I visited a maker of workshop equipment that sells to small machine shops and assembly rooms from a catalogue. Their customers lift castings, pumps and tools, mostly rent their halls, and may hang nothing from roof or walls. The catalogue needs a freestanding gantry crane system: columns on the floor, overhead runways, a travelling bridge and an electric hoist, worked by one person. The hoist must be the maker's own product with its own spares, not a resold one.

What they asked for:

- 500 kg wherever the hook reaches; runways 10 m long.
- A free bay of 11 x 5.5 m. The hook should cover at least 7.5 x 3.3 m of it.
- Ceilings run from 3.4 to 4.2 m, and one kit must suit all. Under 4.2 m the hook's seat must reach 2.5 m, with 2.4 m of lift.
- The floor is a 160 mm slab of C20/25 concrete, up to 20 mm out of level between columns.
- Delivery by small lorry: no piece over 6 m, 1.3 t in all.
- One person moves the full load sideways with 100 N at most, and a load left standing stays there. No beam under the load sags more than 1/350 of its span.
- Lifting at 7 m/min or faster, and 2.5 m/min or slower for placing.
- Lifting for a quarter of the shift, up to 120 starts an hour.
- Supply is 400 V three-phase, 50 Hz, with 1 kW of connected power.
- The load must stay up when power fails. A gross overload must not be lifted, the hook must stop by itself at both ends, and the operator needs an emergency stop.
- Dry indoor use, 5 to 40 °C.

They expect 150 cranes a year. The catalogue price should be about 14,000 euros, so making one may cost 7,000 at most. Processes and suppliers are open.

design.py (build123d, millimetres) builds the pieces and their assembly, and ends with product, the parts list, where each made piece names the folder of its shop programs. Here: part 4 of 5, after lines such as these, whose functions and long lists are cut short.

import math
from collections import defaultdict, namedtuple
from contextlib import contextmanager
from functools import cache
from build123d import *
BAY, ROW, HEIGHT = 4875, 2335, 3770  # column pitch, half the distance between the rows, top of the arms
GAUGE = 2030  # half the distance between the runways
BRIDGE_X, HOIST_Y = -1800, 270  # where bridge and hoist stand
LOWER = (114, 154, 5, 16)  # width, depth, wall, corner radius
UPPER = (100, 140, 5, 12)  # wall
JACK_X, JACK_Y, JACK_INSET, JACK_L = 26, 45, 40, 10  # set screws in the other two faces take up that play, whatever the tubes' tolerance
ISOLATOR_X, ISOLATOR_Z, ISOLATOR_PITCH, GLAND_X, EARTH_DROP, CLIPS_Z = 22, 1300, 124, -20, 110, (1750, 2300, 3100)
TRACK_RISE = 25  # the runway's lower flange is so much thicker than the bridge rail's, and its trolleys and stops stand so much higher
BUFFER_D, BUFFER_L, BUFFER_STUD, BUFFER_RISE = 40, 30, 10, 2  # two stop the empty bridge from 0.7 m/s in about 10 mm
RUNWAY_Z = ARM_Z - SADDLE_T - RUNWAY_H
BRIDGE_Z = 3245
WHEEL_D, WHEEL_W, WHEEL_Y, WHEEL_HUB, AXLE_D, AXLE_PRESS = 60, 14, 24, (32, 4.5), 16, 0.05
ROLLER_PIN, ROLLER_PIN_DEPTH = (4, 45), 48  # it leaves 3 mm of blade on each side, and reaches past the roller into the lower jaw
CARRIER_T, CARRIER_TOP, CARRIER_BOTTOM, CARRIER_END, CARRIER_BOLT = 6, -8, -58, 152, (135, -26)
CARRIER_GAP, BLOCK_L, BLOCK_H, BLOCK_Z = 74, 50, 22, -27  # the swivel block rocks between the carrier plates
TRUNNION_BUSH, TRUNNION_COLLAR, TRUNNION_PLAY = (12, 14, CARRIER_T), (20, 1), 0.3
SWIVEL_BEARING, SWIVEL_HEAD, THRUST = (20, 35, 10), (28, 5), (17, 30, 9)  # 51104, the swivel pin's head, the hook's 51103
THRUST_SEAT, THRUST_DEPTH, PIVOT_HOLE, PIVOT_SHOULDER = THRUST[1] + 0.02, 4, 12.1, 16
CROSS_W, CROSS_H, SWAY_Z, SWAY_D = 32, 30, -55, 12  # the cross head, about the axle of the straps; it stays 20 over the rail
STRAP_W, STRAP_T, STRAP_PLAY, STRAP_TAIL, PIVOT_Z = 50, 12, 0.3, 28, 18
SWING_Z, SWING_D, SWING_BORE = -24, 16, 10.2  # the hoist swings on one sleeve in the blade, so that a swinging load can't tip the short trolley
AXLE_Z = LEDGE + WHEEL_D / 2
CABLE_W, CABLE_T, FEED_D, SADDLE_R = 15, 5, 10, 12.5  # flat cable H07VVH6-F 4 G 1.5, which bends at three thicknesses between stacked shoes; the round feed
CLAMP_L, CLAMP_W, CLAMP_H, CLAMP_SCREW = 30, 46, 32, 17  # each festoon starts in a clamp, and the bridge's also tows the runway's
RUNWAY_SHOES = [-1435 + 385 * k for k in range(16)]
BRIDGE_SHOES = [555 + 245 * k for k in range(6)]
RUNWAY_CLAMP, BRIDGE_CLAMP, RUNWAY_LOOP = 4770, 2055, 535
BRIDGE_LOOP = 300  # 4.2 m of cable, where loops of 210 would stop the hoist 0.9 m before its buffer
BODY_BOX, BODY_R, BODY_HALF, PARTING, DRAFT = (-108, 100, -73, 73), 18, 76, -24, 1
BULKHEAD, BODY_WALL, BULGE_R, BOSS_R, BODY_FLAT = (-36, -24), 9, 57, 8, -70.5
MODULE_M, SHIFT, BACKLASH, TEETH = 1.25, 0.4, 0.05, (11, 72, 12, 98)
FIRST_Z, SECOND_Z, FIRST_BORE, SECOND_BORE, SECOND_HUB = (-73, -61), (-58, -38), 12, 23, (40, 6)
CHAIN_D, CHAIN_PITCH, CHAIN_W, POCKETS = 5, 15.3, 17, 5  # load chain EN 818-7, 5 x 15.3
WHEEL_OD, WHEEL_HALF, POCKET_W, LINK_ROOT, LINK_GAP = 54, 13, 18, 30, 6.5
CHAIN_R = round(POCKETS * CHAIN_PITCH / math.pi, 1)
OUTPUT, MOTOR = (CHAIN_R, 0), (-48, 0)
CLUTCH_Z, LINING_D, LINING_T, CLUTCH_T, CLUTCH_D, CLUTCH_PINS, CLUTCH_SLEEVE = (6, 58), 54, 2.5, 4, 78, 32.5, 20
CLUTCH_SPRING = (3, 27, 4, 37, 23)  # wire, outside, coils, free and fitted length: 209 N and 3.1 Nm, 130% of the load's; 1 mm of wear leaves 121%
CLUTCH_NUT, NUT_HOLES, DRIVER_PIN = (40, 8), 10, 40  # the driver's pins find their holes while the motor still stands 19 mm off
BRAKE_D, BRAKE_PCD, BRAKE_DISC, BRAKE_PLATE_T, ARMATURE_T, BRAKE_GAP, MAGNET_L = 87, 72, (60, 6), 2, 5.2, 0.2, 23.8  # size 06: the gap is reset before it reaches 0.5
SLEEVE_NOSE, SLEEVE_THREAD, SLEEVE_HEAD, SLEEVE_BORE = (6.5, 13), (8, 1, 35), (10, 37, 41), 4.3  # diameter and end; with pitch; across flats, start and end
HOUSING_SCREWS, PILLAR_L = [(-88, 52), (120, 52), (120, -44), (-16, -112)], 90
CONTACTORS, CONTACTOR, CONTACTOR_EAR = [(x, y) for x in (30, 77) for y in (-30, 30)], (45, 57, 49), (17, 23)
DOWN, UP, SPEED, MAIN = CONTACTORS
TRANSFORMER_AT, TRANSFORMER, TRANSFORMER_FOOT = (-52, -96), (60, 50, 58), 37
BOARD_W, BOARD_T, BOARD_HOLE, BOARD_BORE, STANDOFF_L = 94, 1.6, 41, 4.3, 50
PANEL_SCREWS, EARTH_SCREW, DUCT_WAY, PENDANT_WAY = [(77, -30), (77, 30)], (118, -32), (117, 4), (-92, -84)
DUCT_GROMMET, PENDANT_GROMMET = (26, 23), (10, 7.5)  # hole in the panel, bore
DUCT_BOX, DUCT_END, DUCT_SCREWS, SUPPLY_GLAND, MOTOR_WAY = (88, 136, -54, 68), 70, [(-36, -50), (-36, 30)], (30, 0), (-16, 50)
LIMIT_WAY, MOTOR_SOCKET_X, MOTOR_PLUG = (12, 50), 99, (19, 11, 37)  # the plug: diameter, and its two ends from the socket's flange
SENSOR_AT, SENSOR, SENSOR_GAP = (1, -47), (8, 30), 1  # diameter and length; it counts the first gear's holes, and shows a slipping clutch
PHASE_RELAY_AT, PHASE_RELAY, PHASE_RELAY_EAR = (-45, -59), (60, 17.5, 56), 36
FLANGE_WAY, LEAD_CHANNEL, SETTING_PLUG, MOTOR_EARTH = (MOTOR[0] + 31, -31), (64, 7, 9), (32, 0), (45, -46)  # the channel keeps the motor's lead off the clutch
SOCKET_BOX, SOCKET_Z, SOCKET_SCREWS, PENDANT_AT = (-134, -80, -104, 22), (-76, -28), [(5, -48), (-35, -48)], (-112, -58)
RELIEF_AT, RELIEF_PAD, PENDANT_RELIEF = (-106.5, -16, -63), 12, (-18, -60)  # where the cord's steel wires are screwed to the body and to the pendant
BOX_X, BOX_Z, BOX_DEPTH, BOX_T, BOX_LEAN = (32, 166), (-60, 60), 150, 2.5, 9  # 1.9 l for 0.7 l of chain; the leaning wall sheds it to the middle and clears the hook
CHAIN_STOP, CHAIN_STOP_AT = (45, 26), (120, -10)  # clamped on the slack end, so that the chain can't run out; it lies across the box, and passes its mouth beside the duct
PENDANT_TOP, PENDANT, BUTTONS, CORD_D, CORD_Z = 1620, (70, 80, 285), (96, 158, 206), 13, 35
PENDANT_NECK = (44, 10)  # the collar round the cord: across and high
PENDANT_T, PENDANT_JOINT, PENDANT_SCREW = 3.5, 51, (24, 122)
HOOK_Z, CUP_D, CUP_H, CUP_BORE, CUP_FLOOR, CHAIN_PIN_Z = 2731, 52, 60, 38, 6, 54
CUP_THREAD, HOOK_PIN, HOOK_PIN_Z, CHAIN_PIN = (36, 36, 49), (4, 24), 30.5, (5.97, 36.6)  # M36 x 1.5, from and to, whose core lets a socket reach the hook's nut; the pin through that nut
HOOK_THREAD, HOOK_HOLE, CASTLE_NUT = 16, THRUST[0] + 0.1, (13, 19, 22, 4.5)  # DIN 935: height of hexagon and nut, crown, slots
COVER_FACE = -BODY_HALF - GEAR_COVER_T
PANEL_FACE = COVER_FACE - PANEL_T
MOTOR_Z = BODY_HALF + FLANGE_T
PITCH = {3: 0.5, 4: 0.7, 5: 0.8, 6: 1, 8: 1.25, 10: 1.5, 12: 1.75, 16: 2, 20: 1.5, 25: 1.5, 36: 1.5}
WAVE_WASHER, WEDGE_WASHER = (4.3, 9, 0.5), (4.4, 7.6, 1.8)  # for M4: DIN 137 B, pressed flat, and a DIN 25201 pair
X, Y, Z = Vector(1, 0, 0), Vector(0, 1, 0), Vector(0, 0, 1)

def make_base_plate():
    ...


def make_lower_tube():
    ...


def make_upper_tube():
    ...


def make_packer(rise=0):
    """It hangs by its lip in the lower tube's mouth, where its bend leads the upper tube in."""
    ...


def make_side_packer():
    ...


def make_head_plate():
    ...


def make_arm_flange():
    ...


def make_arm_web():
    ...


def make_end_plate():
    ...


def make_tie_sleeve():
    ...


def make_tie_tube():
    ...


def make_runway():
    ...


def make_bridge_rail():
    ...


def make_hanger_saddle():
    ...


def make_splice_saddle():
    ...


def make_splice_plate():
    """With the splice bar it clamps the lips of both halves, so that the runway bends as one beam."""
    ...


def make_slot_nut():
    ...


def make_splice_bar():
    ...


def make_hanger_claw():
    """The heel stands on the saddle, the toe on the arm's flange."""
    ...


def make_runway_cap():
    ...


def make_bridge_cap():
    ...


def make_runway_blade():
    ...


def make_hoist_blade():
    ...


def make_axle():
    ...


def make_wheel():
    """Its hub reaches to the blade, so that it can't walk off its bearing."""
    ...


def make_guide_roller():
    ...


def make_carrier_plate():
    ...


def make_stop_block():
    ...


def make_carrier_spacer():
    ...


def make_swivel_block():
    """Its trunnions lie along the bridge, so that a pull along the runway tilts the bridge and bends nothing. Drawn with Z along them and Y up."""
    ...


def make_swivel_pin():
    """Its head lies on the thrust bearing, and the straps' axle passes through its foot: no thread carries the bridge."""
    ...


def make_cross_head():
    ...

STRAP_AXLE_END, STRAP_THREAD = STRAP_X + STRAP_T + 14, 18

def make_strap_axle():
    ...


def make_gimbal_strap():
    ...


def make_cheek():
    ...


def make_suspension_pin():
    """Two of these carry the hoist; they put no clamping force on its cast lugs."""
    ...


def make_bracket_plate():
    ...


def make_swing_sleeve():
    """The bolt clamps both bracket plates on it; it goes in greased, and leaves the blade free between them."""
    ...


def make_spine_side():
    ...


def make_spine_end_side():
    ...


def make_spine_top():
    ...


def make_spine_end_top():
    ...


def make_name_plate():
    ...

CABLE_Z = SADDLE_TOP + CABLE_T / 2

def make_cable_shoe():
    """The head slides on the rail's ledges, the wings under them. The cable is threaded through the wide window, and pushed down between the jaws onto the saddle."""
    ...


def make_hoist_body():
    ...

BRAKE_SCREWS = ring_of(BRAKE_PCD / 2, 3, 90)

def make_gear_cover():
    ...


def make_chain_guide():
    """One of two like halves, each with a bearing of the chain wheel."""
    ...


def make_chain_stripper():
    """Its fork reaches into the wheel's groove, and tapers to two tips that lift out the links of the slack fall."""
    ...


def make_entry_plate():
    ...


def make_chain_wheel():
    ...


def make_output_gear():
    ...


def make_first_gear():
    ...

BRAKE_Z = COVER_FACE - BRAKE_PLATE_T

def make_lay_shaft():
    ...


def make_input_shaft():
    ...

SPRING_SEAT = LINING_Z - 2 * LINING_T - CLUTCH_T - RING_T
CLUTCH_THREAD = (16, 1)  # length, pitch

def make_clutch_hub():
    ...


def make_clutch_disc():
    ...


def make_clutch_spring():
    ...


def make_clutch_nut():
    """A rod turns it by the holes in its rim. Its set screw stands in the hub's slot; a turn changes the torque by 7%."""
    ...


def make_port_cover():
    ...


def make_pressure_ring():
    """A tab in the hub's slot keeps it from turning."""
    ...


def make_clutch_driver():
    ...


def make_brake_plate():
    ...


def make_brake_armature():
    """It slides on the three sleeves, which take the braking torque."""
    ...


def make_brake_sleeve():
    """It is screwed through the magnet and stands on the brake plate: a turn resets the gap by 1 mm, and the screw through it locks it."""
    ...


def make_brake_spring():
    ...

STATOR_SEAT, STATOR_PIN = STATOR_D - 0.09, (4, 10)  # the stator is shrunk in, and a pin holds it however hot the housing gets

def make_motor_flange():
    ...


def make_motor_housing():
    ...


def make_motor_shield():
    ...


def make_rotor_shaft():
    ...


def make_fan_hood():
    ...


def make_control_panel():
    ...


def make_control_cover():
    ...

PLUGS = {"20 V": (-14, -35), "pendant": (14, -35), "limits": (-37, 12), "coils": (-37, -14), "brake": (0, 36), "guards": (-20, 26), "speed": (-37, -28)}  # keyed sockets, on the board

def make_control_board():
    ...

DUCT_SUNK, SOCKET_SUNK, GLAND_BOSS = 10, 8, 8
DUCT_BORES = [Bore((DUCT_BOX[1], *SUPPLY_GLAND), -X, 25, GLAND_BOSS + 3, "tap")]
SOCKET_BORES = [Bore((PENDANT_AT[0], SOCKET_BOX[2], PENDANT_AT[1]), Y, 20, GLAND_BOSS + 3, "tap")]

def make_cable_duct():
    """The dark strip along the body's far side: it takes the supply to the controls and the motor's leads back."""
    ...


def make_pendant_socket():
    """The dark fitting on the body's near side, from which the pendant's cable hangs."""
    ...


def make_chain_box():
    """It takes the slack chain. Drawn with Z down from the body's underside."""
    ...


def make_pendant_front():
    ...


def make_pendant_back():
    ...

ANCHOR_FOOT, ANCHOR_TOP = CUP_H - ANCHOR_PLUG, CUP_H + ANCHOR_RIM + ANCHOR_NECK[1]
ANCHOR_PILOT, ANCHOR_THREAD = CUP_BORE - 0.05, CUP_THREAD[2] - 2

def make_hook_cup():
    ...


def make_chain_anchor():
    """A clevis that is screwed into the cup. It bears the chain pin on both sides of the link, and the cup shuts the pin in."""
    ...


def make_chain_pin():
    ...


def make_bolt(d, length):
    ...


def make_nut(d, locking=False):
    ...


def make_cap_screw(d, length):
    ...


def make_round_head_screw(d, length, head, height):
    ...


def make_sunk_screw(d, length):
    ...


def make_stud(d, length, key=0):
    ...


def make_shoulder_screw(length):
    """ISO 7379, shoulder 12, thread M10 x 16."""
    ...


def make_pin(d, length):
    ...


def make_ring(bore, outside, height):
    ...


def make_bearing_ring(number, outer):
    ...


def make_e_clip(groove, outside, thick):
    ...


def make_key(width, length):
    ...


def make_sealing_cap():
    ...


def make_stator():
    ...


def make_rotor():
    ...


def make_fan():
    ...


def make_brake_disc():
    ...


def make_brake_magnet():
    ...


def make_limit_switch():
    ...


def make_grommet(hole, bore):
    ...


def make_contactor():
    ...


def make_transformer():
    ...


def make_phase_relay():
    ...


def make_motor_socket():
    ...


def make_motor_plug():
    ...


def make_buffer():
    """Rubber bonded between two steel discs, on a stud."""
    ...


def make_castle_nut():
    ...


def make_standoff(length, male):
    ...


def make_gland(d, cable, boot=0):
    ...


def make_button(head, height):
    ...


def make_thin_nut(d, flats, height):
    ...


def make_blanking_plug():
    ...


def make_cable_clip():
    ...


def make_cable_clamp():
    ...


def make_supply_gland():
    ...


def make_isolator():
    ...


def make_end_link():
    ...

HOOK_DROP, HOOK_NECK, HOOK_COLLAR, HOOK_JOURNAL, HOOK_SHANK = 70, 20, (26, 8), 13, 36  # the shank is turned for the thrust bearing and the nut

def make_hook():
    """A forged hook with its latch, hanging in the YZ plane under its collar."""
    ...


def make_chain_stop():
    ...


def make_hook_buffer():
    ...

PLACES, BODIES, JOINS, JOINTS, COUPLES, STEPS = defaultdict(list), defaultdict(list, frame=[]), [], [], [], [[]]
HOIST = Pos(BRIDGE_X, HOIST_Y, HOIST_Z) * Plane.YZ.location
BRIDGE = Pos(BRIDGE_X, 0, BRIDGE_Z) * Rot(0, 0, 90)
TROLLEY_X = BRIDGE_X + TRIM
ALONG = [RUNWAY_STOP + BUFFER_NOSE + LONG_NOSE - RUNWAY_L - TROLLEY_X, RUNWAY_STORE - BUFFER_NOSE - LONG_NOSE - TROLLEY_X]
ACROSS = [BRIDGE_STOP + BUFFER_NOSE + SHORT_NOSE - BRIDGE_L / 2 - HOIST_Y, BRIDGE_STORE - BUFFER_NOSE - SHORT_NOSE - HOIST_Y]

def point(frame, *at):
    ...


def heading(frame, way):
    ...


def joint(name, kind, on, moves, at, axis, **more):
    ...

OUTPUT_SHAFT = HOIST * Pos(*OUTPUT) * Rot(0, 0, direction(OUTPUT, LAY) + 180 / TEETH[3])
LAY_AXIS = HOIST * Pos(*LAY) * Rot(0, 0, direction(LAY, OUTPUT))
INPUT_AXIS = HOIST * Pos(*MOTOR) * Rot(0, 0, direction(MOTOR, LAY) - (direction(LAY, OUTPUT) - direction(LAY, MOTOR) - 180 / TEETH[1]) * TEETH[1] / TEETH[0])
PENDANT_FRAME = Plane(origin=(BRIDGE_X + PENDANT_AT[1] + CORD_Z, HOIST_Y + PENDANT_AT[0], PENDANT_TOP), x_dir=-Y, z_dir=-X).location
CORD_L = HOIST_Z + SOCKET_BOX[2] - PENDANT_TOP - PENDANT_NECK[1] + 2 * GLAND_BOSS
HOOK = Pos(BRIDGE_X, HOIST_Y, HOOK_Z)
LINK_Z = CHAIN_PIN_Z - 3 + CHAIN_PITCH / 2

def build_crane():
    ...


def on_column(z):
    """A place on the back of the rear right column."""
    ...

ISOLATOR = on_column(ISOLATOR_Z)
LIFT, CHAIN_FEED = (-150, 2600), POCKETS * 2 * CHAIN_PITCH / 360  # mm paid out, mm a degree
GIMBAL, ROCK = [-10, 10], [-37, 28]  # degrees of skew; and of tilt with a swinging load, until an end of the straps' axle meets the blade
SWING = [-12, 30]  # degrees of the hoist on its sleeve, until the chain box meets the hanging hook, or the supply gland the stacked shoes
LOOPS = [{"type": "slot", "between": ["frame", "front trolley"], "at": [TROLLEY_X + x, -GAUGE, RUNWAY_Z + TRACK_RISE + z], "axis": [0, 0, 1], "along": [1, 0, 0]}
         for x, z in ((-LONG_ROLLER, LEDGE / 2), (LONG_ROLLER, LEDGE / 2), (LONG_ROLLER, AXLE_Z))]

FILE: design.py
def set_axes():
    """The crane's axes, from the runway to the hook; wheels, rollers and shoes have got theirs with their trolleys."""
    riders = JOINTS[:]
    JOINTS.clear()
    swivel, sway, swing = RUNWAY_Z + BLOCK_Z, RUNWAY_Z + SWAY_Z, BRIDGE_Z + PIVOT_Z
    joint("bridge travel", "slide", "frame", "rear trolley", (TROLLEY_X, GAUGE, RUNWAY_Z + TRACK_RISE + AXLE_Z), X, range=ALONG)
    joint("rear rock", "hinge", "rear trolley", "rear block", (TROLLEY_X, GAUGE, swivel), Y, range=ROCK)
    joint("rear swivel", "hinge", "rear block", "rear cross head", (TROLLEY_X, GAUGE, swivel), Z, range=GIMBAL)
    joint("rear sway", "hinge", "rear cross head", "rear straps", (BRIDGE_X, GAUGE, sway), X)
    joint("rear swing", "hinge", "rear straps", "bridge", (BRIDGE_X, GAUGE, swing), X)
    joint("front swing", "hinge", "bridge", "front straps", (BRIDGE_X, -GAUGE, swing), X)
    joint("front sway", "hinge", "front straps", "front cross head", (BRIDGE_X, -GAUGE, sway), X)
    joint("front swivel", "hinge", "front cross head", "front block", (TROLLEY_X, -GAUGE, swivel), Z)
    joint("front rock", "hinge", "front block", "front trolley", (TROLLEY_X, -GAUGE, swivel), Y)
    joint("hoist travel", "slide", "bridge", "hoist trolley", (BRIDGE_X, HOIST_Y, BRIDGE_Z + AXLE_Z), Y, range=ACROSS)
    joint("hoist swing", "hinge", "hoist trolley", "hoist", (BRIDGE_X, HOIST_Y, BRIDGE_Z + SWING_Z), X, range=SWING, holds_by="load")
    joint("lift drive", "hinge", "hoist", "chain wheel", point(OUTPUT_SHAFT, 0, 0, 0), X, range=[mm / CHAIN_FEED for mm in LIFT])
    joint("lay shaft", "hinge", "hoist", "lay shaft", point(LAY_AXIS, 0, 0, SECOND_Z[0]), X)
    joint("motor rotor", "hinge", "hoist", "motor rotor", point(INPUT_AXIS, 0, 0, BULKHEAD[0]), X)
    joint("lift", "cord", "hoist", "hook block", point(HOIST, 0, 0, 0), -Z, range=LIFT)
    joint("hook swivel", "hinge", "hook block", "hook", point(HOOK, 0, 0, CUP_FLOOR), Z)
    JOINTS.extend(riders)
    COUPLES[:0] = [
        {"follows": "lay shaft", "drive": "lift drive", "ratio": -TEETH[3] / TEETH[2], "between": ["Lay shaft-1", "Output gear-1"]},
        {"follows": "motor rotor", "drive": "lay shaft", "ratio": -TEETH[1] / TEETH[0], "between": ["Input shaft-1", "First gear-1"]},
        {"follows": "lift", "drive": "lift drive", "ratio": CHAIN_FEED, "drum": "Chain wheel-1"},
    ]


def pushed(along, across):
    """Bridge and hoist pushed so far."""
    ways = {"rear trolley": along, "front trolley": along, "hoist trolley": across}
    return {"bridge travel": along, "hoist travel": across, **{f"{body} wheel {k + 1}": round(math.degrees(2 * mm / WHEEL_D)) for body, mm in ways.items() for k in range(4)}}


def festoon(frame, shoes, label, start, end, rail_body, depth):
    """The cable's points from the end clamp over all shoes, with a loop after each; end is where the last loop rises to."""
    way, across, through = heading(frame, -X), heading(frame, Y), []
    stations = [(rail_body, start), *[(f"{label} shoe {k + 1}", x) for k, x in reversed(list(enumerate(shoes)))]]
    for (body, x), (_, onward) in zip(stations, [*stations[1:], (None, end)]):
        steep = 3 * depth / (x - onward)
        through.append([body, point(frame, x, 0, CABLE_Z), way, across])
        for part, drop, slope in ((0.14, 0.2, -steep), (0.36, 0.85, -steep / 1.5), (0.5, 1, 0), (0.64, 0.85, steep / 1.5), (0.86, 0.2, steep)):
            through.append([body, point(frame, x + part * (onward - x), 0, CABLE_Z - drop * (depth + CABLE_Z)), heading(frame, Vector(-1, 0, slope).normalized()), across])
    return through


def flat_cable(route):
    """The flat cable as three lines of its thickness side by side; each point of the route also says which way its width lies."""
    return [{"d": CABLE_T, "finish": "black rubber", "through": [[body, point(Pos(*at), *(Vector(*across).normalized() * k * CABLE_T)), way] for body, at, way, across in route]} for k in (-1, 0, 1)]


def inside(d, colour, *route, frame=HOIST):
    """A lead in the hoist, through points (x, y, z) each with its direction."""
    return {"d": d, "finish": colour, "through": [["hoist", point(frame, *at), heading(frame, way)] for at, way in route]}


def terminal(contactor, k, row):
    """Terminal k, from -2 to 2, in a contactor's line row (1) or load row (-1)."""
    return (contactor[0] + 8.5 * k, contactor[1] + 13.5 * row, PANEL_FACE - CONTACTOR[2] + 10)


def jumper(d, colour, a, b, top):
    """A lead under the control cover from one terminal or plug to another, arched to so far from the panel."""
    way = Vector(b[0] - a[0], b[1] - a[1]).normalized()
    return inside(d, colour, (a, -Z), (((a[0] + b[0]) / 2, (a[1] + b[1]) / 2, PANEL_FACE - top), way), (b, Z))


def lay_cables():
    beside, back, up = BAY + LOWER[0] / 2 + CABLE_W, ROW + UPPER[1] / 2 + CABLE_W, [0, 0, 1]
    feed = [["frame", point(ISOLATOR, x, y - ISOLATOR_Z, z), up] for x, y, z in ((-60, 0, 100), (GLAND_X, 400, 34), (GLAND_X, ISOLATOR_Z - 54, 34))]  # from the floor duct
    riser = [*[["frame", point(ISOLATOR, GLAND_X, y, 34), up, X] for y in (54, 80)], *[["frame", point(on_column(z), 0, 0, CABLE_T + 2), up, X] for z in CLIPS_Z],
             ["frame", [beside, back - 10, RUNWAY_Z - 110], [0.3, -0.5, 0.8], (1, 0.6, 0)], ["frame", [beside, ROW - LOWER[1] / 2, RUNWAY_Z - 50], [0, -1, 0], X],
             ["frame", [BAY, GAUGE + 50, RUNWAY_Z + CABLE_Z], [-0.7, -0.7, 0], (1, -1, 0)], ["frame", [RUNWAY_CLAMP + CLAMP_L, GAUGE, RUNWAY_Z + CABLE_Z], [-1, 0, 0], -Y]]
    long_run = festoon(Pos(0, GAUGE, RUNWAY_Z), RUNWAY_SHOES, "runway", RUNWAY_CLAMP, BRIDGE_X, "frame", RUNWAY_LOOP)[:-1]
    long_run = [[body if k < len(long_run) - 2 else "rear trolley", at, way, -Y] for k, (body, at, way, _) in enumerate(long_run)]  # the last loop travels with the trolley
    crossing = [["bridge", [BRIDGE_X + 60, BRIDGE_CLAMP + 60, BRIDGE_Z - 200], [-0.25, 0.1, 0.96], (-1, -1, 0)], ["bridge", [BRIDGE_X, BRIDGE_CLAMP + 60, BRIDGE_Z - 70], [0, -0.2, 0.98], -X],
                ["bridge", [BRIDGE_X, BRIDGE_CLAMP + CLAMP_L / 2, BRIDGE_Z + CABLE_Z], [0, -1, 0], -X]]
    (gy, gz), (dx, dy), board = SUPPLY_GLAND, DUCT_WAY, PANEL_FACE - STANDOFF_L - BOARD_T - 10
    cross_run = festoon(BRIDGE, BRIDGE_SHOES, "bridge", BRIDGE_CLAMP, HOIST_Y + DUCT_BOX[1], "bridge", BRIDGE_LOOP)[:-5]
    terminals, (wy, wz), (fx, fy), (ex, ey) = PANEL_FACE - CONTACTOR[2] + 10, MOTOR_WAY, FLANGE_WAY, EARTH_SCREW
    shoe, plug_end, socket_end = BRIDGE_SHOES[0] - HOIST_Y, MOTOR_SOCKET_X - MOTOR_PLUG[2], MOTOR_SOCKET_X + 4
    entry = [["hoist", point(HOIST, *at), heading(HOIST, way), heading(HOIST, across)] for at, way, across in (
        ((shoe - 22, 80, gz), -Y, -Z), ((shoe - 22, -60, gz), -Y, -Z), ((shoe - 46, -100, gz), -X, -Z), ((shoe - 72, -60, gz), Y, -Z), ((DUCT_BOX[1] + 64, gy - 20, gz), Y, -Z),
        ((DUCT_BOX[1] + 32, gy, gz), -X, -Z), ((DUCT_BOX[1] - GLAND_BOSS, gy, gz), -X, -Z), ((dx - 6, dy + 20, gz - 45), -Z, X), ((dx - 1, dy + 6, COVER_FACE), -Z, X),
        ((dx - 1, dy + 8, terminals), -Z, X), ((100, 32, terminals - 30), Vector(-1, 1, 0).normalized(), X + Y), (terminal(MAIN, 1, 1), Z, -X))]
    entry = [["hoist trolley" if k < 4 else body, *rest] for k, (body, *rest) in enumerate(entry)]  # the last loop travels with the trolley, and hangs plumb as the hoist swings
    relay, slack = (*PHASE_RELAY_AT, PANEL_FACE - PHASE_RELAY[2]), BODY_FLAT - BOX_DEPTH + BOX_T + CHAIN_STOP[1] / 2
    plug = {name: (MOTOR[0] - x, y, board) for name, (x, y) in PLUGS.items()}
    return [
        {"d": FEED_D, "finish": "black rubber", "through": feed},
        {"d": 4, "finish": "green plastic", "through": [["frame", point(ISOLATOR, 20, -54, 20), [0, 0, -1]], ["frame", point(ISOLATOR, 5, -EARTH_DROP, 2), [1, 0, 0]]]},  # the frame's earth
        *flat_cable(riser + long_run + crossing + cross_run + entry),
        {"d": 9, "finish": "dark grey steel", "through": [["hoist", point(HOIST, 0, 0, 0), [0, 0, -1]], ["hook block", point(HOOK, 0, 0, LINK_Z + 1.5 * CHAIN_PITCH), [0, 0, -1]]]},
        inside(LINK_GAP - 0.5, "dark grey steel", ((0, 0, 0), Y), ((CHAIN_R, CHAIN_R, 0), X), ((2 * CHAIN_R, 0, 0), -Y), ((2 * CHAIN_R, BODY_FLAT - 40, 0), -Y),
               ((CHAIN_STOP_AT[0] - 20, slack, CHAIN_STOP_AT[1] - 20), X), ((CHAIN_STOP_AT[0], slack, CHAIN_STOP_AT[1]), Z), ((CHAIN_STOP_AT[0], slack, CHAIN_STOP_AT[1] + 12), Z)),
        inside(7, "grey rubber", (terminal(SPEED, 2, -1), -Z), ((108, -24, terminals - 24), Vector(1, 2).normalized()), ((dx + 3, dy - 6, COVER_FACE), Z), ((dx + 8, wy, wz - 25), Z),
               ((socket_end, wy, wz), -X)),  # motor, to its socket
        inside(7, "grey rubber", ((plug_end, wy, wz), -X), ((42, fy + 3, wz + 20), Vector(-2, -1, 3).normalized()), ((fx + 35, fy, BODY_HALF + 5), -X), ((fx + 10, fy, BODY_HALF + 5), -X),
               ((fx, fy, MOTOR_Z + 3), Z)),  # from the plug to the windings and their thermostat
        inside(5, "grey rubber", (plug["limits"], -Z), ((30, 2, board - 16), X), ((dx - 7, dy - 2, PANEL_FACE - 20), Z), ((dx - 7, dy - 2, COVER_FACE), Z), ((dx - 2, LIMIT_WAY[0], LIMIT_WAY[1] - 25), Z),
               ((95, *LIMIT_WAY), -X), ((OUTPUT[0] + 24, 0, LIMIT_WAY[1]), -X)),  # limit switch
        inside(3, "grey rubber", (plug["guards"], -Z), ((30, -4, board - 20), X), ((dx - 2, dy - 3, PANEL_FACE - 24), Z), ((dx - 2, dy - 2, COVER_FACE), Z), ((dx, wy + 7, wz - 25), Z),
               ((socket_end, wy + 7, wz), -X)),  # thermostat, to the motor's socket
        inside(3, "grey rubber", ((*SENSOR_AT, FIRST_Z[0] - SENSOR_GAP - SENSOR[1]), -Z), ((3, -40, board + 10), -Z), ((-4, -33, board - 10), Vector(-1, 1, 0).normalized()),
               (plug["speed"], Z)),  # speed sensor
        jumper(3, "blue plastic", plug["guards"], relay, 78),  # the phase relay's contact
        jumper(5, "brown plastic", terminal(MAIN, -1, 1), (relay[0] + 22, *relay[1:]), 84),  # three phases to the phase relay
        inside(2, "steel", ((PENDANT_AT[0] - 3, SOCKET_BOX[2] + GLAND_BOSS, PENDANT_AT[1]), Y), ((PENDANT_AT[0] - 2, -48, RELIEF_AT[2]), Y), ((RELIEF_AT[0] - 2, RELIEF_AT[1] - 5, RELIEF_AT[2]), Y)),  # relief wires
        inside(2, "steel", ((-3, PENDANT_NECK[1] - GLAND_BOSS, CORD_Z), -Y), ((PENDANT_RELIEF[0], PENDANT_RELIEF[1] + 5, PENDANT_T + 1.5), Vector(-1, -4, -2).normalized()), frame=PENDANT_FRAME),
        inside(7, "black rubber", ((PENDANT_AT[0], SOCKET_BOX[2] + GLAND_BOSS, PENDANT_AT[1]), Y), ((*PENDANT_WAY, COVER_FACE), -Z), ((-92, -66, board + 5), -Z), ((-75, -45, board - 22), Y), (plug["pendant"], Z)),  # pendant
        inside(4, "blue plastic", ((MOTOR[0], BRAKE_D / 2, BRAKE_Z - 24), Y), ((MOTOR[0], 57, board + 10), -Z), ((MOTOR[0], 47, board - 13), -Y), (plug["brake"], Z)),  # brake
        inside(4, "red plastic", ((-40, -96, PANEL_FACE - TRANSFORMER[2]), -Z), ((-35, -60, board - 18), Y), (plug["20 V"], Z)),  # 20 V to the board
        jumper(4, "brown plastic", terminal(MAIN, 0, 1), (-34, -96, PANEL_FACE - TRANSFORMER[2]), 88),  # 400 V to the transformer, from ahead of the main contactor
        *[jumper(3, "blue plastic", plug["coils"], terminal(contactor, -2, -1), 80) for contactor in CONTACTORS],  # coils, interlock and brake contacts
        *[jumper(2, "blue plastic", terminal(MAIN, 2, -1), terminal(contactor, 2, 1), 74) for contactor in (UP, DOWN)],  # the brake's feed, from the main contactor's make contact
        *[jumper(6, "brown plastic", terminal(*a), terminal(*b), top) for a, b, top in (
            ((MAIN, 0, -1), (UP, 1, 1), 62), ((UP, 0, 1), (DOWN, 0, 1), 70), ((UP, -1, -1), (DOWN, -1, -1), 62), ((DOWN, 1, -1), (SPEED, 0, 1), 62))],  # three phases; two cross on the way to the down contactor
        inside(3, "green plastic", ((DUCT_BOX[1] - GLAND_BOSS + 2, gy - 7, gz), -X), ((dx + 6, dy + 8, gz - 45), -Z), ((dx + 8, dy, COVER_FACE), -Z), ((dx + 8, dy, PANEL_FACE - 6), -Z),
               ((dx + 8, dy - 16, PANEL_FACE - 12), -Y), ((ex + 3, ey + 4, PANEL_FACE - 2), Z)),  # the supply's earth
        inside(3, "green plastic", ((ex - 3, ey + 4, PANEL_FACE - 2), -Z), ((dx - 4, dy - 18, PANEL_FACE - 12), Y), ((dx - 4, dy - 8, PANEL_FACE - 4), Z), ((dx - 4, dy - 8, COVER_FACE), Z),
               ((dx - 2, wy - 7, wz - 25), Z), ((socket_end, wy - 7, wz), -X)),  # the motor's earth, to its socket
        inside(3, "green plastic", ((plug_end, wy - 6, wz), -X), ((52, MOTOR_EARTH[1] + 10, wz + 12), Vector(0, -1, 1).normalized()), ((MOTOR_EARTH[0] + 5, MOTOR_EARTH[1], BODY_HALF - 2), Z)),
        *[inside(3, "black plastic", ((0, PENDANT_NECK[1] - GLAND_BOSS, CORD_Z), -Y), ((8 * s, -50, 16), -Y), ((8 * s, 20 - drop, 14), -Y), ((0, -drop, PENDANT[0] - 42), Z), frame=PENDANT_FRAME) for s, drop in zip((0, -1, 1), BUTTONS)],
    ]


# ================================================================ materials and finishes
GREY, DARK, MID, LIGHT, RED = "#474c4e paint", "#303234 paint", "#7a7d7e paint", "#dfe1df paint", "#cc2229 paint"  # the steelwork is RAL 7016
# The rails come anodised from the extruder: they are longer than the shop's bath.
SILVER, ZINC, BLACK, COVER, YELLOW = "anodised aluminium", "zinc steel", "blackened steel", "#38393b plastic", "#dcc41e plastic"
MOTOR_NAME = "frameless pole-changing induction motor 400 V, 0.72 and 0.18 kW, 2800 and 700 rpm, 3 A, with winding thermostat 150 C"
CONNECTOR_NAME = "keyed circular connector, 8 poles and earth, 400 V 8 A"
SWITCH_NAME = "geared limit switch 1:25, two break contacts, 24 V"


def thread(male, d, z0, z1, pitch=None, at=(0, 0)):
    return {"male": male, "d": d, "pitch": pitch or PITCH.get(d, 1.5), "from": [*at, z0], "to": [*at, z1]}


def gland_threads(bores):
    return [{"male": False, "d": b.d, "pitch": PITCH[b.d], "from": list(b.at), "to": list(Vector(b.at) + b.along * GLAND_BOSS)} for b in bores]


def bought(name, material, finish, grams, **more):
    return {"bought": name, "material": material, "finish": finish, "grams": grams, **more}


def made(name, material, finish, **more):
    return {name: {"folder": name.lower().replace(" ", "_"), "material": material, "finish": finish, **more}}


BUTTON_THREAD = thread(True, 22, 0, -14)
PIECES = {
    **made("Base plate", "mild steel S235", GREY),
    **made("Lower tube", "structural steel S355", GREY),
    **made("Upper tube", "structural steel S355", GREY),
    **made("Packer", "galvanised steel DX51D", ZINC),
    **made("Side packer", "galvanised steel DX51D", ZINC),
    **made("Head plate", "structural steel S355", GREY),
    **made("Arm flange", "mild steel S235", GREY),
    **made("Arm web", "mild steel S235", GREY),
    **made("End plate", "mild steel S235", GREY),
    **made("Tie sleeve", "mild steel S235", GREY),
    **made("Tie tube", "mild steel S235", GREY),
    **made("Runway", "aluminium 6063-T6", SILVER),
    **made("Splice bar", "structural steel S355", ZINC),
    **made("Splice plate", "structural steel S355", ZINC),
    **made("Splice saddle", "mild steel S235", ZINC),
    **made("Stop block", "aluminium 6061-T6", "aluminium"),
    **made("Slot nut", "structural steel S355", ZINC),
    **made("Hanger saddle", "mild steel S235", ZINC),
    **made("Hanger claw", "structural steel S355", ZINC),
    **made("Runway cap", "steel DC01", LIGHT),
    **made("Cable shoe", "PA6", "#c8c81e plastic"),
    **made("Bridge rail", "aluminium 6063-T6", SILVER),
    **made("Bridge cap", "steel DC01", MID),
    **made("Spine top", "mild steel S235", GREY),
    **made("Spine side", "mild steel S235", GREY),
    **made("Spine end top", "mild steel S235", GREY),
    **made("Spine end side", "mild steel S235", GREY),
    **made("Name plate", "aluminium 5052-H32", GREY),
    **made("Runway blade", "structural steel S355", ZINC),
    **made("Hoist blade", "structural steel S355", ZINC),
    **made("Axle", "steel C45", BLACK),
    **made("Wheel", "acetal (POM)", "white plastic"),
    **made("Guide roller", "acetal (POM)", "white plastic"),
    **made("Carrier plate", "mild steel S235", ZINC),
    **made("Carrier spacer", "mild steel S235", ZINC),
    **made("Swivel block", "steel C45", ZINC),
    **made("Swivel pin", "alloy steel 42CrMo4", BLACK),
    **made("Cross head", "structural steel S355", ZINC),
    **made("Strap axle", "alloy steel 42CrMo4", BLACK, threads=[thread(True, 10, s * STRAP_AXLE_END, s * (STRAP_AXLE_END - STRAP_THREAD)) for s in (-1, 1)]),
    **made("Gimbal strap", "structural steel S355", ZINC),
    **made("Cheek", "structural steel S355", ZINC),
    **made("Bracket plate", "structural steel S355", ZINC),
    **made("Suspension pin", "alloy steel 42CrMo4", BLACK),
    **made("Hoist body", "aluminium A356", RED),
    **made("Gear cover", "aluminium 6061-T6", RED),
    **made("Chain guide", "ductile iron", BLACK),
    **made("Chain wheel", "case-hardening steel 16MnCr5", "steel"),
    **made("Chain stripper", "wear steel 450 HB", BLACK),
    **made("Entry plate", "wear steel 450 HB", BLACK),
    **made("Port cover", "aluminium 5052-H32", RED),
    **made("Output gear", "case-hardening steel 16MnCr5", "steel"),
    **made("First gear", "case-hardening steel 16MnCr5", "steel"),
    **made("Lay shaft", "case-hardening steel 16MnCr5", "steel"),
    **made("Input shaft", "case-hardening steel 16MnCr5", "steel"),
    **made("Clutch hub", "steel C45", BLACK, threads=[thread(True, CLUTCH_SLEEVE, CLUTCH_Z[0], CLUTCH_Z[0] + CLUTCH_THREAD[0], CLUTCH_THREAD[1])]),
    **made("Clutch disc", "steel C45", "steel"),
    **made("Clutch spring", "spring steel", "steel"),
    **made("Clutch nut", "steel C45", BLACK, threads=[thread(False, CLUTCH_SLEEVE, 0, CLUTCH_NUT[1], CLUTCH_THREAD[1])]),
    **made("Pressure ring", "steel C45", "steel"),
    **made("Clutch driver", "aluminium 6061-T6", "aluminium"),
    **made("Brake plate", "stainless steel 304", "stainless steel"),
    **made("Brake armature", "mild steel S235", BLACK),
    **made("Brake sleeve", "stainless steel 303", "stainless steel", threads=[thread(True, SLEEVE_THREAD[0], SLEEVE_NOSE[1], SLEEVE_THREAD[2], SLEEVE_THREAD[1])]),
    **made("Brake spring", "spring steel", "steel"),
    **made("Motor flange", "aluminium 6061-T6", DARK),
    **made("Motor housing", "aluminium 6063-T6", DARK),
    **made("Motor shield", "aluminium 6061-T6", "aluminium"),
    **made("Rotor shaft", "steel C45", "steel"),
    **made("Fan hood", "PA12", COVER),
    **made("Control panel", "aluminium 5052-H32", DARK),
    **made("Control board", "FR4", "green"),
    **made("Control cover", "PC-ABS V0", COVER),
    **made("Cable duct", "PA12", COVER, threads=gland_threads(DUCT_BORES)),
    **made("Pendant socket", "PA12", COVER, threads=gland_threads(SOCKET_BORES)),
    **made("Chain box", "PP", COVER),
    **made("Pendant front", "ABS", YELLOW),
    **made("Pendant back", "ABS", YELLOW),
    **made("Hook cup", "alloy steel 42CrMo4", DARK, threads=[thread(False, *CUP_THREAD)]),
    **made("Chain anchor", "alloy steel 42CrMo4", BLACK, threads=[thread(True, CUP_THREAD[0], ANCHOR_FOOT, ANCHOR_THREAD)]),
    **made("Chain pin", "alloy steel 42CrMo4", BLACK),
    **made("Swing sleeve", "steel C45", BLACK),
    "Bolt M16x110": {"bought": "ISO4017 M16x110"},
    "Bolt M12x180": {"bought": "ISO4017 M12x180"},
    "Bolt M12x140": {"bought": "ISO4017 M12x140"},
    "Bolt M12x80": {"bought": "ISO4017 M12x80"},
    "Bolt M10x100": {"bought": "ISO4017 M10x100"},
    "Bolt M10x90": {"bought": "ISO4017 M10x90"},
    "Bolt M10x70": {"bought": "ISO4017 M10x70"},
    "Bolt M10x35": {"bought": "ISO4017 M10x35"},
    "Bolt M10x30": {"bought": "ISO4017 M10x30"},
    "Nut M16": {"bought": "ISO4032 M16"},
    "Lock nut M12": {"bought": "ISO7040 M12"},
    "Lock nut M10": {"bought": "ISO7040 M10"},
    "Lock nut M8": {"bought": "ISO7040 M8"},
    "Lock nut M5": {"bought": "ISO7040 M5"},
    "Washer M16": {"bought": "ISO7089 M16"},
    "Washer M5": {"bought": "ISO7089 M5"},
    "Wave washer M4": {"bought": "DIN137 M4"},
    "Lock washer M4": bought("wedge lock washer pair DIN 25201 M4", "steel", ZINC, 0.4),
    "Anchor stud": {"bought": "ROD M16x35"},
    "Set screw M10x10": {"bought": "ISO4026 M10x10"},
    "Set screw M5x6": {"bought": "ISO4026 M5x6"},
    "Set screw M4x10": {"bought": "ISO4026 M4x10"},
    "E-clip": {"bought": "DIN6799 8"},
    "E-clip 10": {"bought": "DIN6799 10"},
    "Cap screw M8x55": {"bought": "ISO4762 M8x55"},
    "Cap screw M8x16": {"bought": "ISO4762 M8x16"},
    "Cap screw M6x20": {"bought": "ISO4762 M6x20"},
    "Cap screw M6x16": {"bought": "ISO4762 M6x16"},
    "Cap screw M5x40": {"bought": "ISO4762 M5x40"},
    "Cap screw M5x12": {"bought": "ISO4762 M5x12"},
    "Cap screw M5x10": {"bought": "ISO4762 M5x10"},
    "Cap screw M5x8": {"bought": "ISO4762 M5x8"},
    "Cap screw M4x50": {"bought": "ISO4762 M4x50"},
    "Cap screw M4x10": {"bought": "ISO4762 M4x10"},
    "Button screw M8x90": {"bought": "ISO7380 M8x90"},
    "Button screw M5x12": {"bought": "ISO7380 M5x12"},
    "Pan screw M4x35": {"bought": "ISO7045 M4x35"},
    "Pan screw M4x25": {"bought": "ISO7045 M4x25"},
    "Pan screw M4x16": {"bought": "ISO7045 M4x16"},
    "Pan screw M4x8": {"bought": "ISO7045 M4x8"},
    "Sunk screw M10x50": {"bought": "ISO10642 M10x50"},
    "Sunk screw M10x35": {"bought": "ISO10642 M10x35"},
    "Sunk screw M8x100": {"bought": "ISO10642 M8x100"},
    "Sunk screw M5x12": {"bought": "ISO10642 M5x12"},
    "Sunk screw M4x12": {"bought": "ISO10642 M4x12"},
    "Tapping screw 4.2x16": {"bought": "TAPPING 4.2x16"},
    "Pin 6x40": {"bought": "ISO2338 6x40"},
    "Pin 6x30": {"bought": "ISO2338 6x30"},
    "Pin 6x20": {"bought": "ISO2338 6x20"},
    "Pin 5x16": {"bought": "ISO2338 5x16"},
    "Bearing 6000 outer ring": {"bought": "BEARING 6000"},
    "Bearing 6000 inner ring": {"bought": "BEARING 6000"},
    "Bearing 6001 outer ring": {"bought": "BEARING 6001"},
    "Bearing 6001 inner ring": {"bought": "BEARING 6001"},
    "Bearing 6005 outer ring": {"bought": "BEARING 6005"},
    "Bearing 6005 inner ring": {"bought": "BEARING 6005"},
    "Bearing 6202 outer ring": {"bought": "BEARING 6202"},
    "Bearing 6202 inner ring": {"bought": "BEARING 6202"},
    "Key 8x22": bought("parallel key DIN 6885 A 8 x 7 x 22", "steel", "steel", 9),
    "Key 5x10": bought("parallel key DIN 6885 A 5 x 5 x 10", "steel", "steel", 2),
    "Key 4x12": bought("parallel key DIN 6885 A 4 x 4 x 12", "steel", "steel", 1.4),
    "Key 3x20": bought("parallel key DIN 6885 A 3 x 3 x 20", "steel", "steel", 1.4),
    "Key 3x12": bought("parallel key DIN 6885 A 3 x 3 x 12", "steel", "steel", 0.8),
    "Trunnion bush": bought("plain bush ISO 3547 12 x 14 x 6, steel-backed PTFE", "phosphor bronze", "steel", 2),

    "Pivot screw": bought("shoulder screw ISO 7379 12 x 16, M10, with locking patch", "steel", ZINC, 38, threads=[thread(True, 10, -16, -32)]),
    "Roller pin": bought("coiled spring pin ISO 8750 4 x 45", "spring steel", BLACK, 3.2),
    "Stator pin": bought("coiled spring pin ISO 8750 4 x 10", "spring steel", BLACK, 0.7),
    "Hook nut pin": bought("coiled spring pin ISO 8750 4 x 24", "spring steel", BLACK, 1.7),
    "Hook nut": bought("castle nut DIN 935 M16, class 10", "steel", ZINC, 39, threads=[thread(False, HOOK_THREAD, 0, CASTLE_NUT[1])]),
    "Relief eye": bought("crimp eye M5 for 2 mm steel rope", "stainless steel 304", "stainless steel", 1),
    "Setting plug": bought("blanking plug M20 x 1.5", "PA6", "black plastic", 4, threads=[thread(True, 20, 0, -10)]),
    "Gland nut": bought("lock nut for a gland, M20 x 1.5", "brass", "brass", 6, threads=[thread(False, 20, 0, 3)]),
    "Chain stop": bought("bolted end stop with buffer, for load chain 5 x 15.3", "steel", ZINC, 150),
    "Earth lug": bought("ring lug M5 with toothed washer", "brass", "brass", 0.9),
    "Cable clip": bought("self-adhesive clip for flat cable 15 x 5", "PA6", "black plastic", 2),
    "Cable clamp": bought("festoon end clamp for flat cable 15 x 5", "PA6-GF30", YELLOW, 45),
    "Motor tie screw": bought("long socket screw DIN 912 M6 x 160, 8.8", "steel", BLACK, 38, threads=[thread(True, 6, -160, -136)]),
    "Thrust bearing seat washer": bought("thrust ball bearing 51103", "steel", "steel", 12.5),
    "Thrust bearing shaft washer": bought("thrust ball bearing 51103", "steel", "steel", 12.5),
    "Swivel bearing seat washer": bought("thrust ball bearing 51104", "steel", "steel", 19),
    "Swivel bearing shaft washer": bought("thrust ball bearing 51104", "steel", "steel", 19),
    "Buffer": bought("rubber-metal buffer 40 x 30, steel face, stud M8 x 10, 55 Shore", "rubber NR", "black rubber", 85, threads=[thread(True, 8, 0, -BUFFER_STUD)]),
    "End washer": bought("washer DIN 440 M8", "steel", ZINC, 13),
    "Shaft seal 10": bought("lip seal G 10 x 17 x 3, NBR", "rubber NBR", "black rubber", 1),
    "Shaft seal 12": bought("lip seal G 12 x 19 x 3, NBR", "rubber NBR", "black rubber", 1),
    "Sealing cap": bought("sealing cap VK 16 x 4, NBR on a steel cup", "rubber NBR", "black rubber", 1.5),
    "Clutch lining": bought("friction ring 54 x 20.3 x 2.5", "phenolic laminate", "brown plastic", 10),
    "Stator": bought(MOTOR_NAME, "steel", "copper", 4100),
    "Rotor": bought(MOTOR_NAME, "steel", "steel", 1300),
    "Fan": bought("motor impeller 100, bore 14", "PA6", "black plastic", 35),
    "Brake magnet": bought("brake magnet with coil, size 06, 24 V DC 20 W", "steel", ZINC, 720,
                           threads=[thread(False, SLEEVE_THREAD[0], 0, -MAGNET_L, SLEEVE_THREAD[1], spot) for spot in BRAKE_SCREWS]),
    "Motor socket": bought(CONNECTOR_NAME, "brass", "nickel", 22, threads=[thread(True, 20, 0, -GLAND_BOSS), thread(True, 16, -MOTOR_PLUG[1] + 2, -MOTOR_PLUG[1] - 6, 1)]),
    "Motor plug": bought(CONNECTOR_NAME, "brass", "nickel", 25, threads=[thread(False, 16, -MOTOR_PLUG[1], -MOTOR_PLUG[1] - 6, 1)]),
    "Brake disc": bought("brake rotor with lining and hub, size 06, 6 Nm", "phenolic laminate", "brown plastic", 55),
    "Limit switch": bought(SWITCH_NAME, "PA6-GF30", "black plastic", 140),
    "Limit switch shaft": bought(SWITCH_NAME, "steel", "steel", 5, threads=[thread(True, 6, 0, 10)]),
    "Speed sensor": bought("inductive sensor M8 x 1, 30 long, flush, range 2 mm, 24 V DC, with lead", "stainless steel 304", "stainless steel", 15, threads=[thread(True, SENSOR[0], 0, -SENSOR[1], 1)]),
    "Duct grommet": bought("sleeve grommet for a 26 hole, bore 23", "rubber NBR", "black rubber", 1),
    "Pendant grommet": bought("sleeve grommet for a 10 hole, bore 7.5", "rubber NBR", "black rubber", 0.3),
    "Contactor": bought("mini contactor, 3 poles, 1 make and 1 break contact, 400 V 9 A, wide-range coil 17 to 32 V DC 3 W", "PA6-GF30 V0", "light grey plastic", 175),
    "Speed contactor": bought("mini contactor, 2 make and 2 break poles, 400 V 9 A, wide-range coil 17 to 32 V DC 3 W", "PA6-GF30 V0", "light grey plastic", 175),
    "Transformer": bought("control transformer 400 V to 20 V, 50 VA, with thermal fuse", "steel", "grey steel", 850),
    "Phase relay": bought("phase failure and sequence relay 3 x 400 V, 1 make contact 5 A", "PA6-GF30 V0", "light grey plastic", 70),
    "Standoff": bought("hexagon spacer M4 x 50, male and female", "brass", "brass", 17, threads=[thread(True, 4, 0, -12), thread(False, 4, STANDOFF_L, STANDOFF_L - 10)]),
    "Cover pillar": bought("hexagon spacer M4 x 90, male and female", "brass", "brass", 31, threads=[thread(True, 4, 0, -5), thread(False, 4, PILLAR_L, PILLAR_L - 10)]),
    "Supply gland": bought("gland M25 x 1.5 for flat cable 15 x 5, with strain-relief yoke", "PA6-GF30", "black plastic", 28, threads=[thread(True, 25, 0, -GLAND_BOSS)]),
    "Cord gland with boot": bought("cable gland M20 x 1.5 with bend protection", "PA6", COVER, 18, threads=[thread(True, 20, 0, -GLAND_BOSS)]),
    "Cord gland": bought("cable gland M20 x 1.5", "PA6", "black plastic", 11, threads=[thread(True, 20, 0, -GLAND_BOSS)]),
    "Pendant cord": bought("pendant control cable 5 x 0.75, with two steel relief wires", "rubber", "black rubber", 260),
    "Stop button": bought("emergency stop button 22 mm, 1 break contact, 24 V", "PA6", "red plastic", 45, threads=[BUTTON_THREAD]),
    "Up button": bought("two-step push button 22 mm, 24 V", "PA6", "white plastic", 30, threads=[BUTTON_THREAD]),
    "Down button": bought("two-step push button 22 mm, 24 V", "PA6", "black plastic", 30, threads=[BUTTON_THREAD]),
    "Button nut": bought("ring nut M22 x 1.5", "PA6", "black plastic", 2, threads=[thread(False, 22, 0, 5)]),
    "Isolator": bought("lockable isolator switch 400 V 16 A with 10 A fuses, enclosed", "PC", "grey plastic", 380),
    "Hook": bought("forged load hook DIN 15401 no. 025, class V, 630 kg in group 3m, with latch, shank M16 with pin hole", "alloy steel 42CrMo4", "steel", 710,
                   threads=[thread(True, HOOK_THREAD, HOOK_SHANK, HOOK_JOURNAL)]),
    "Chain end link": bought("load chain EN 818-7 DAT 5 x 15.3, last two links", "steel", "steel", 16),
    "Hook buffer": bought("rubber chain buffer 32 x 38", "rubber NR", "black rubber", 22),
}


def copies(name, shape):
    return [place * shape for place in PLACES[name]]


if __name__ == "__main__":
    STOPS = build_crane()
    set_axes()
    assembly = Compound(children=[
        *copies("Base plate", make_base_plate()),  # Base plate
        *copies("Lower tube", make_lower_tube()),  # Lower tube
        *copies("Upper tube", make_upper_tube()),  # Upper tube
        *copies("Packer", make_packer()),  # Packer
        *copies("Side packer", make_side_packer()),  # Side packer
        *copies("Head plate", make_head_plate()),  # Head plate
        *copies("Arm flange", make_arm_flange()),  # Arm flange
        *copies("Arm web", make_arm_web()),  # Arm web
        *copies("End plate", make_end_plate()),  # End plate
        *copies("Tie sleeve", make_tie_sleeve()),  # Tie sleeve
        *copies("Tie tube", make_tie_tube()),  # Tie tube
        *copies("Runway", make_runway()),  # Runway
        *copies("Splice bar", make_splice_bar()),  # Splice bar
        *copies("Splice plate", make_splice_plate()),  # Splice plate
        *copies("Splice saddle", make_splice_saddle()),  # Splice saddle
        *copies("Stop block", make_stop_block()),  # Stop block
        *copies("Slot nut", make_slot_nut()),  # Slot nut
        *copies("Hanger saddle", make_hanger_saddle()),  # Hanger saddle
        *copies("Hanger claw", make_hanger_claw()),  # Hanger claw
        *copies("Runway cap", make_runway_cap()),  # Runway cap
        *copies("Cable shoe", make_cable_shoe()),  # Cable shoe
        *copies("Bridge rail", make_bridge_rail()),  # Bridge rail
        *copies("Bridge cap", make_bridge_cap()),  # Bridge cap
        *copies("Spine top", make_spine_top()),  # Spine top
        *copies("Spine side", make_spine_side()),  # Spine side
        *copies("Spine end top", make_spine_end_top()),  # Spine end top
        *copies("Spine end side", make_spine_end_side()),  # Spine end side
        *copies("Name plate", make_name_plate()),  # Name plate
        *copies("Runway blade", make_runway_blade()),  # Runway blade
        *copies("Hoist blade", make_hoist_blade()),  # Hoist blade
        *copies("Axle", make_axle()),  # Axle
        *copies("Wheel", make_wheel()),  # Wheel
        *copies("Guide roller", make_guide_roller()),  # Guide roller
        *copies("Carrier plate", make_carrier_plate()),  # Carrier plate
        *copies("Carrier spacer", make_carrier_spacer()),  # Carrier spacer
        *copies("Swivel block", make_swivel_block()),  # Swivel block
        *copies("Swivel pin", make_swivel_pin()),  # Swivel pin
        *copies("Cross head", make_cross_head()),  # Cross head
        *copies("Strap axle", make_strap_axle()),  # Strap axle
        *copies("Gimbal strap", make_gimbal_strap()),  # Gimbal strap
        *copies("Cheek", make_cheek()),  # Cheek
        *copies("Bracket plate", make_bracket_plate()),  # Bracket plate
        *copies("Swing sleeve", make_swing_sleeve()),  # Swing sleeve
        *copies("Suspension pin", make_suspension_pin()),  # Suspension pin
        *copies("Hoist body", make_hoist_body()),  # Hoist body
        *copies("Gear cover", make_gear_cover()),  # Gear cover
        *copies("Chain guide", make_chain_guide()),  # Chain guide
        *copies("Chain wheel", make_chain_wheel()),  # Chain wheel
        *copies("Chain stripper", make_chain_stripper()),  # Chain stripper
        *copies("Entry plate", make_entry_plate()),  # Entry plate
        *copies("Port cover", make_port_cover()),  # Port cover
        *copies("Output gear", make_output_gear()),  # Output gear
        *copies("First gear", make_first_gear()),  # First gear
        *copies("Lay shaft", make_lay_shaft()),  # Lay shaft
        *copies("Input shaft", make_input_shaft()),  # Input shaft
        *copies("Clutch hub", make_clutch_hub()),  # Clutch hub
        *copies("Clutch disc", make_clutch_disc()),  # Clutch disc
        *copies("Clutch spring", make_clutch_spring()),  # Clutch spring
        *copies("Clutch nut", make_clutch_nut()),  # Clutch nut
        *copies("Pressure ring", make_pressure_ring()),  # Pressure ring
        *copies("Clutch driver", make_clutch_driver()),  # Clutch driver
        *copies("Brake plate", make_brake_plate()),  # Brake plate
        *copies("Brake armature", make_brake_armature()),  # Brake armature
        *copies("Brake sleeve", make_brake_sleeve()),  # Brake sleeve
        *copies("Brake spring", make_brake_spring()),  # Brake spring
        *copies("Motor flange", make_motor_flange()),  # Motor flange
        *copies("Motor housing", make_motor_housing()),  # Motor housing
        *copies("Motor shield", make_motor_shield()),  # Motor shield
        *copies("Rotor shaft", make_rotor_shaft()),  # Rotor shaft
        *copies("Fan hood", make_fan_hood()),  # Fan hood
        *copies("Control panel", make_control_panel()),  # Control panel
        *copies("Control board", make_control_board()),  # Control board
        *copies("Control cover", make_control_cover()),  # Control cover
        *copies("Cable duct", make_cable_duct()),  # Cable duct
        *copies("Pendant socket", make_pendant_socket()),  # Pendant socket
        *copies("Chain box", make_chain_box()),  # Chain box
        *copies("Pendant front", make_pendant_front()),  # Pendant front
        *copies("Pendant back", make_pendant_back()),  # Pendant back
        *copies("Hook cup", make_hook_cup()),  # Hook cup
        *copies("Chain anchor", make_chain_anchor()),  # Chain anchor
        *copies("Chain pin", make_chain_pin()),  # Chain pin
        *copies("Bolt M16x110", make_bolt(16, 110)),  # Bolt M16x110
        *copies("Bolt M12x180", make_bolt(12, 180)),  # Bolt M12x180
        *copies("Bolt M12x140", make_bolt(12, 140)),  # Bolt M12x140
        *copies("Bolt M12x80", make_bolt(12, 80)),  # Bolt M12x80
        *copies("Bolt M10x90", make_bolt(10, 90)),  # Bolt M10x90
        *copies("Bolt M10x70", make_bolt(10, 70)),  # Bolt M10x70
        *copies("Bolt M10x100", make_bolt(10, 100)),  # Bolt M10x100
        *copies("Bolt M10x35", make_bolt(10, 35)),  # Bolt M10x35
        *copies("Bolt M10x30", make_bolt(10, 30)),  # Bolt M10x30
        *copies("Nut M16", make_nut(16)),  # Nut M16
        *copies("Lock nut M12", make_nut(12, True)),  # Lock nut M12
        *copies("Lock nut M10", make_nut(10, True)),  # Lock nut M10
        *copies("Lock nut M8", make_nut(8, True)),  # Lock nut M8
        *copies("Lock nut M5", make_nut(5, True)),  # Lock nut M5
        *copies("Washer M16", make_ring(17, 30, 3)),  # Washer M16
        *copies("Washer M5", make_ring(5.3, 10, 1)),  # Washer M5
        *copies("Wave washer M4", make_ring(*WAVE_WASHER)),  # Wave washer M4
        *copies("Lock washer M4", make_ring(*WEDGE_WASHER)),  # Lock washer M4
        *copies("Anchor stud", make_stud(16, 35)),  # Anchor stud
        *copies("Set screw M10x10", make_stud(10, JACK_L, 5)),  # Set screw M10x10
        *copies("Set screw M5x6", make_stud(5, 6, 2.5)),  # Set screw M5x6
        *copies("Set screw M4x10", make_stud(4, 10, 2)),  # Set screw M4x10
        *copies("E-clip", make_e_clip(8, 16, 1)),  # E-clip
        *copies("E-clip 10", make_e_clip(10, 20, 1.2)),  # E-clip 10
        *copies("Cap screw M8x55", make_cap_screw(8, 55)),  # Cap screw M8x55
        *copies("Cap screw M8x16", make_cap_screw(8, 16)),  # Cap screw M8x16
        *copies("Cap screw M6x20", make_cap_screw(6, 20)),  # Cap screw M6x20
        *copies("Cap screw M6x16", make_cap_screw(6, 16)),  # Cap screw M6x16
        *copies("Cap screw M5x40", make_cap_screw(5, 40)),  # Cap screw M5x40
        *copies("Cap screw M5x12", make_cap_screw(5, 12)),  # Cap screw M5x12
        *copies("Cap screw M5x10", make_cap_screw(5, 10)),  # Cap screw M5x10
        *copies("Cap screw M5x8", make_cap_screw(5, 8)),  # Cap screw M5x8
        *copies("Cap screw M4x50", make_cap_screw(4, 50)),  # Cap screw M4x50
        *copies("Cap screw M4x10", make_cap_screw(4, 10)),  # Cap screw M4x10
        *copies("Button screw M8x90", make_round_head_screw(8, 90, 14, 4.4)),  # Button screw M8x90
        *copies("Button screw M5x12", make_round_head_screw(5, 12, 9.5, 2.75)),  # Button screw M5x12
        *copies("Pan screw M4x35", make_round_head_screw(4, 35, 8, 3.1)),  # Pan screw M4x35
        *copies("Pan screw M4x25", make_round_head_screw(4, 25, 8, 3.1)),  # Pan screw M4x25
        *copies("Pan screw M4x16", make_round_head_screw(4, 16, 8, 3.1)),  # Pan screw M4x16
        *copies("Pan screw M4x8", make_round_head_screw(4, 8, 8, 3.1)),  # Pan screw M4x8
        *copies("Sunk screw M10x50", make_sunk_screw(10, 50)),  # Sunk screw M10x50
        *copies("Sunk screw M10x35", make_sunk_screw(10, 35)),  # Sunk screw M10x35
        *copies("Sunk screw M8x100", make_sunk_screw(8, 100)),  # Sunk screw M8x100
        *copies("Sunk screw M5x12", make_sunk_screw(5, 12)),  # Sunk screw M5x12
        *copies("Sunk screw M4x12", make_sunk_screw(4, 12)),  # Sunk screw M4x12
        *copies("Tapping screw 4.2x16", make_round_head_screw(4.2, 16, 8, 3.5)),  # Tapping screw 4.2x16
        *copies("Pin 6x30", make_pin(6, 30)),  # Pin 6x30
        *copies("Pin 6x40", make_pin(6, DRIVER_PIN)),  # Pin 6x40
        *copies("Pin 6x20", make_pin(6, 20)),  # Pin 6x20
        *copies("Pin 5x16", make_pin(5, 16)),  # Pin 5x16
        *copies("Bearing 6000 outer ring", make_bearing_ring(6000, True)),  # Bearing 6000 outer ring
        *copies("Bearing 6000 inner ring", make_bearing_ring(6000, False)),  # Bearing 6000 inner ring
        *copies("Bearing 6001 outer ring", make_bearing_ring(6001, True)),  # Bearing 6001 outer ring
        *copies("Bearing 6001 inner ring", make_bearing_ring(6001, False)),  # Bearing 6001 inner ring
        *copies("Bearing 6005 outer ring", make_bearing_ring(6005, True)),  # Bearing 6005 outer ring
        *copies("Bearing 6005 inner ring", make_bearing_ring(6005, False)),  # Bearing 6005 inner ring
        *copies("Bearing 6202 outer ring", make_bearing_ring(6202, True)),  # Bearing 6202 outer ring
        *copies("Bearing 6202 inner ring", make_bearing_ring(6202, False)),  # Bearing 6202 inner ring
        *copies("Key 8x22", make_key(8, 22)),  # Key 8x22
        *copies("Key 5x10", make_key(5, 10)),  # Key 5x10
        *copies("Key 4x12", make_key(4, 12)),  # Key 4x12
        *copies("Key 3x20", make_key(3, 20)),  # Key 3x20
        *copies("Key 3x12", make_key(3, 12)),  # Key 3x12
        *copies("Trunnion bush", make_ring(TRUNNION_BUSH[0] + 0.02, TRUNNION_BUSH[1] + 0.05, CARRIER_T)),  # Trunnion bush
        *copies("Pivot screw", make_shoulder_screw(PIVOT_SHOULDER)),  # Pivot screw
        *copies("Roller pin", make_pin(ROLLER_PIN[0] + 0.04, ROLLER_PIN[1])),  # Roller pin
        *copies("Stator pin", make_pin(STATOR_PIN[0] + 0.04, STATOR_PIN[1])),  # Stator pin
        *copies("Hook nut pin", make_pin(HOOK_PIN[0] + 0.04, HOOK_PIN[1])),  # Hook nut pin
        *copies("Hook nut", make_castle_nut()),  # Hook nut
        *copies("Relief eye", make_ring(5.3, 10, 2)),  # Relief eye
        *copies("Setting plug", make_blanking_plug()),  # Setting plug
        *copies("Gland nut", make_thin_nut(20, 24, 3)),  # Gland nut
        *copies("Chain stop", make_chain_stop()),  # Chain stop
        *copies("Earth lug", make_ring(5.3, 10, 2)),  # Earth lug
        *copies("Cable clip", make_cable_clip()),  # Cable clip
        *copies("Cable clamp", make_cable_clamp()),  # Cable clamp
        *copies("Motor tie screw", make_cap_screw(6, 160)),  # Motor tie screw
        *copies("Thrust bearing seat washer", make_ring(THRUST[0] + 1, THRUST[1], THRUST[2] / 2)),  # Thrust bearing seat washer
        *copies("Thrust bearing shaft washer", make_ring(THRUST[0], THRUST[1], THRUST[2] / 2)),  # Thrust bearing shaft washer
        *copies("Swivel bearing seat washer", make_ring(SWIVEL_BEARING[0] + 1, SWIVEL_BEARING[1], SWIVEL_BEARING[2] / 2)),  # Swivel bearing seat washer
        *copies("Swivel bearing shaft washer", make_ring(*SWIVEL_BEARING[:2], SWIVEL_BEARING[2] / 2)),  # Swivel bearing shaft washer
        *copies("Buffer", make_buffer()),  # Buffer
        *copies("End washer", make_ring(9, 28, 3)),  # End washer
        *copies("Shaft seal 10", make_ring(10, 17, 3)),  # Shaft seal 10
        *copies("Shaft seal 12", make_ring(12, 19, 3)),  # Shaft seal 12
        *copies("Sealing cap", make_sealing_cap()),  # Sealing cap
        *copies("Clutch lining", make_ring(CLUTCH_SLEEVE + 0.3, LINING_D, LINING_T)),  # Clutch lining
        *copies("Stator", make_stator()),  # Stator
        *copies("Rotor", make_rotor()),  # Rotor
        *copies("Fan", make_fan()),  # Fan
        *copies("Brake magnet", make_brake_magnet()),  # Brake magnet
        *copies("Motor socket", make_motor_socket()),  # Motor socket
        *copies("Motor plug", make_motor_plug()),  # Motor plug
        *copies("Brake disc", make_brake_disc()),  # Brake disc
        *copies("Limit switch", make_limit_switch()),  # Limit switch
        *copies("Limit switch shaft", make_pin(6, 22)),  # Limit switch shaft
        *copies("Speed sensor", make_stud(*SENSOR)),  # Speed sensor
        *copies("Duct grommet", make_grommet(*DUCT_GROMMET)),  # Duct grommet
        *copies("Pendant grommet", make_grommet(*PENDANT_GROMMET)),  # Pendant grommet
        *copies("Contactor", make_contactor()),  # Contactor
        *copies("Speed contactor", make_contactor()),  # Speed contactor
        *copies("Transformer", make_transformer()),  # Transformer
        *copies("Phase relay", make_phase_relay()),  # Phase relay
        *copies("Standoff", make_standoff(STANDOFF_L, 12)),  # Standoff
        *copies("Cover pillar", make_standoff(PILLAR_L, 5)),  # Cover pillar
        *copies("Supply gland", make_supply_gland()),  # Supply gland
        *copies("Cord gland with boot", make_gland(20, CORD_D - 0.1, 45)),  # Cord gland with boot
        *copies("Cord gland", make_gland(20, CORD_D - 0.1)),  # Cord gland
        *copies("Pendant cord", make_pin(CORD_D, CORD_L)),  # Pendant cord
        *copies("Stop button", make_button(40, 24)),  # Stop button
        *copies("Up button", make_button(23, 12)),  # Up button
        *copies("Down button", make_button(23, 12)),  # Down button
        *copies("Button nut", make_thin_nut(22, 27, 5)),  # Button nut
        *copies("Isolator", make_isolator()),  # Isolator
        *copies("Hook", make_hook()),  # Hook
        *copies("Chain end link", make_end_link()),  # Chain end link
        *copies("Hook buffer", make_hook_buffer()),  # Hook buffer
    ])

    product = {
        "name": "Freestanding bridge crane, 500 kg, 10 m",
        "yearly": 150,
        "pieces": PIECES,
        "bodies": BODIES,
        "joins": JOINS,
        "joints": JOINTS,
        "stops": STOPS,
        "loops": LOOPS,
        "couples": COUPLES,
        "springs": [{"copy": "Clutch spring-1", "from": ["motor rotor", point(INPUT_AXIS, 0, 0, SPRING_SEAT - CLUTCH_SPRING[4])], "to": ["motor rotor", point(INPUT_AXIS, 0, 0, SPRING_SEAT)]}],
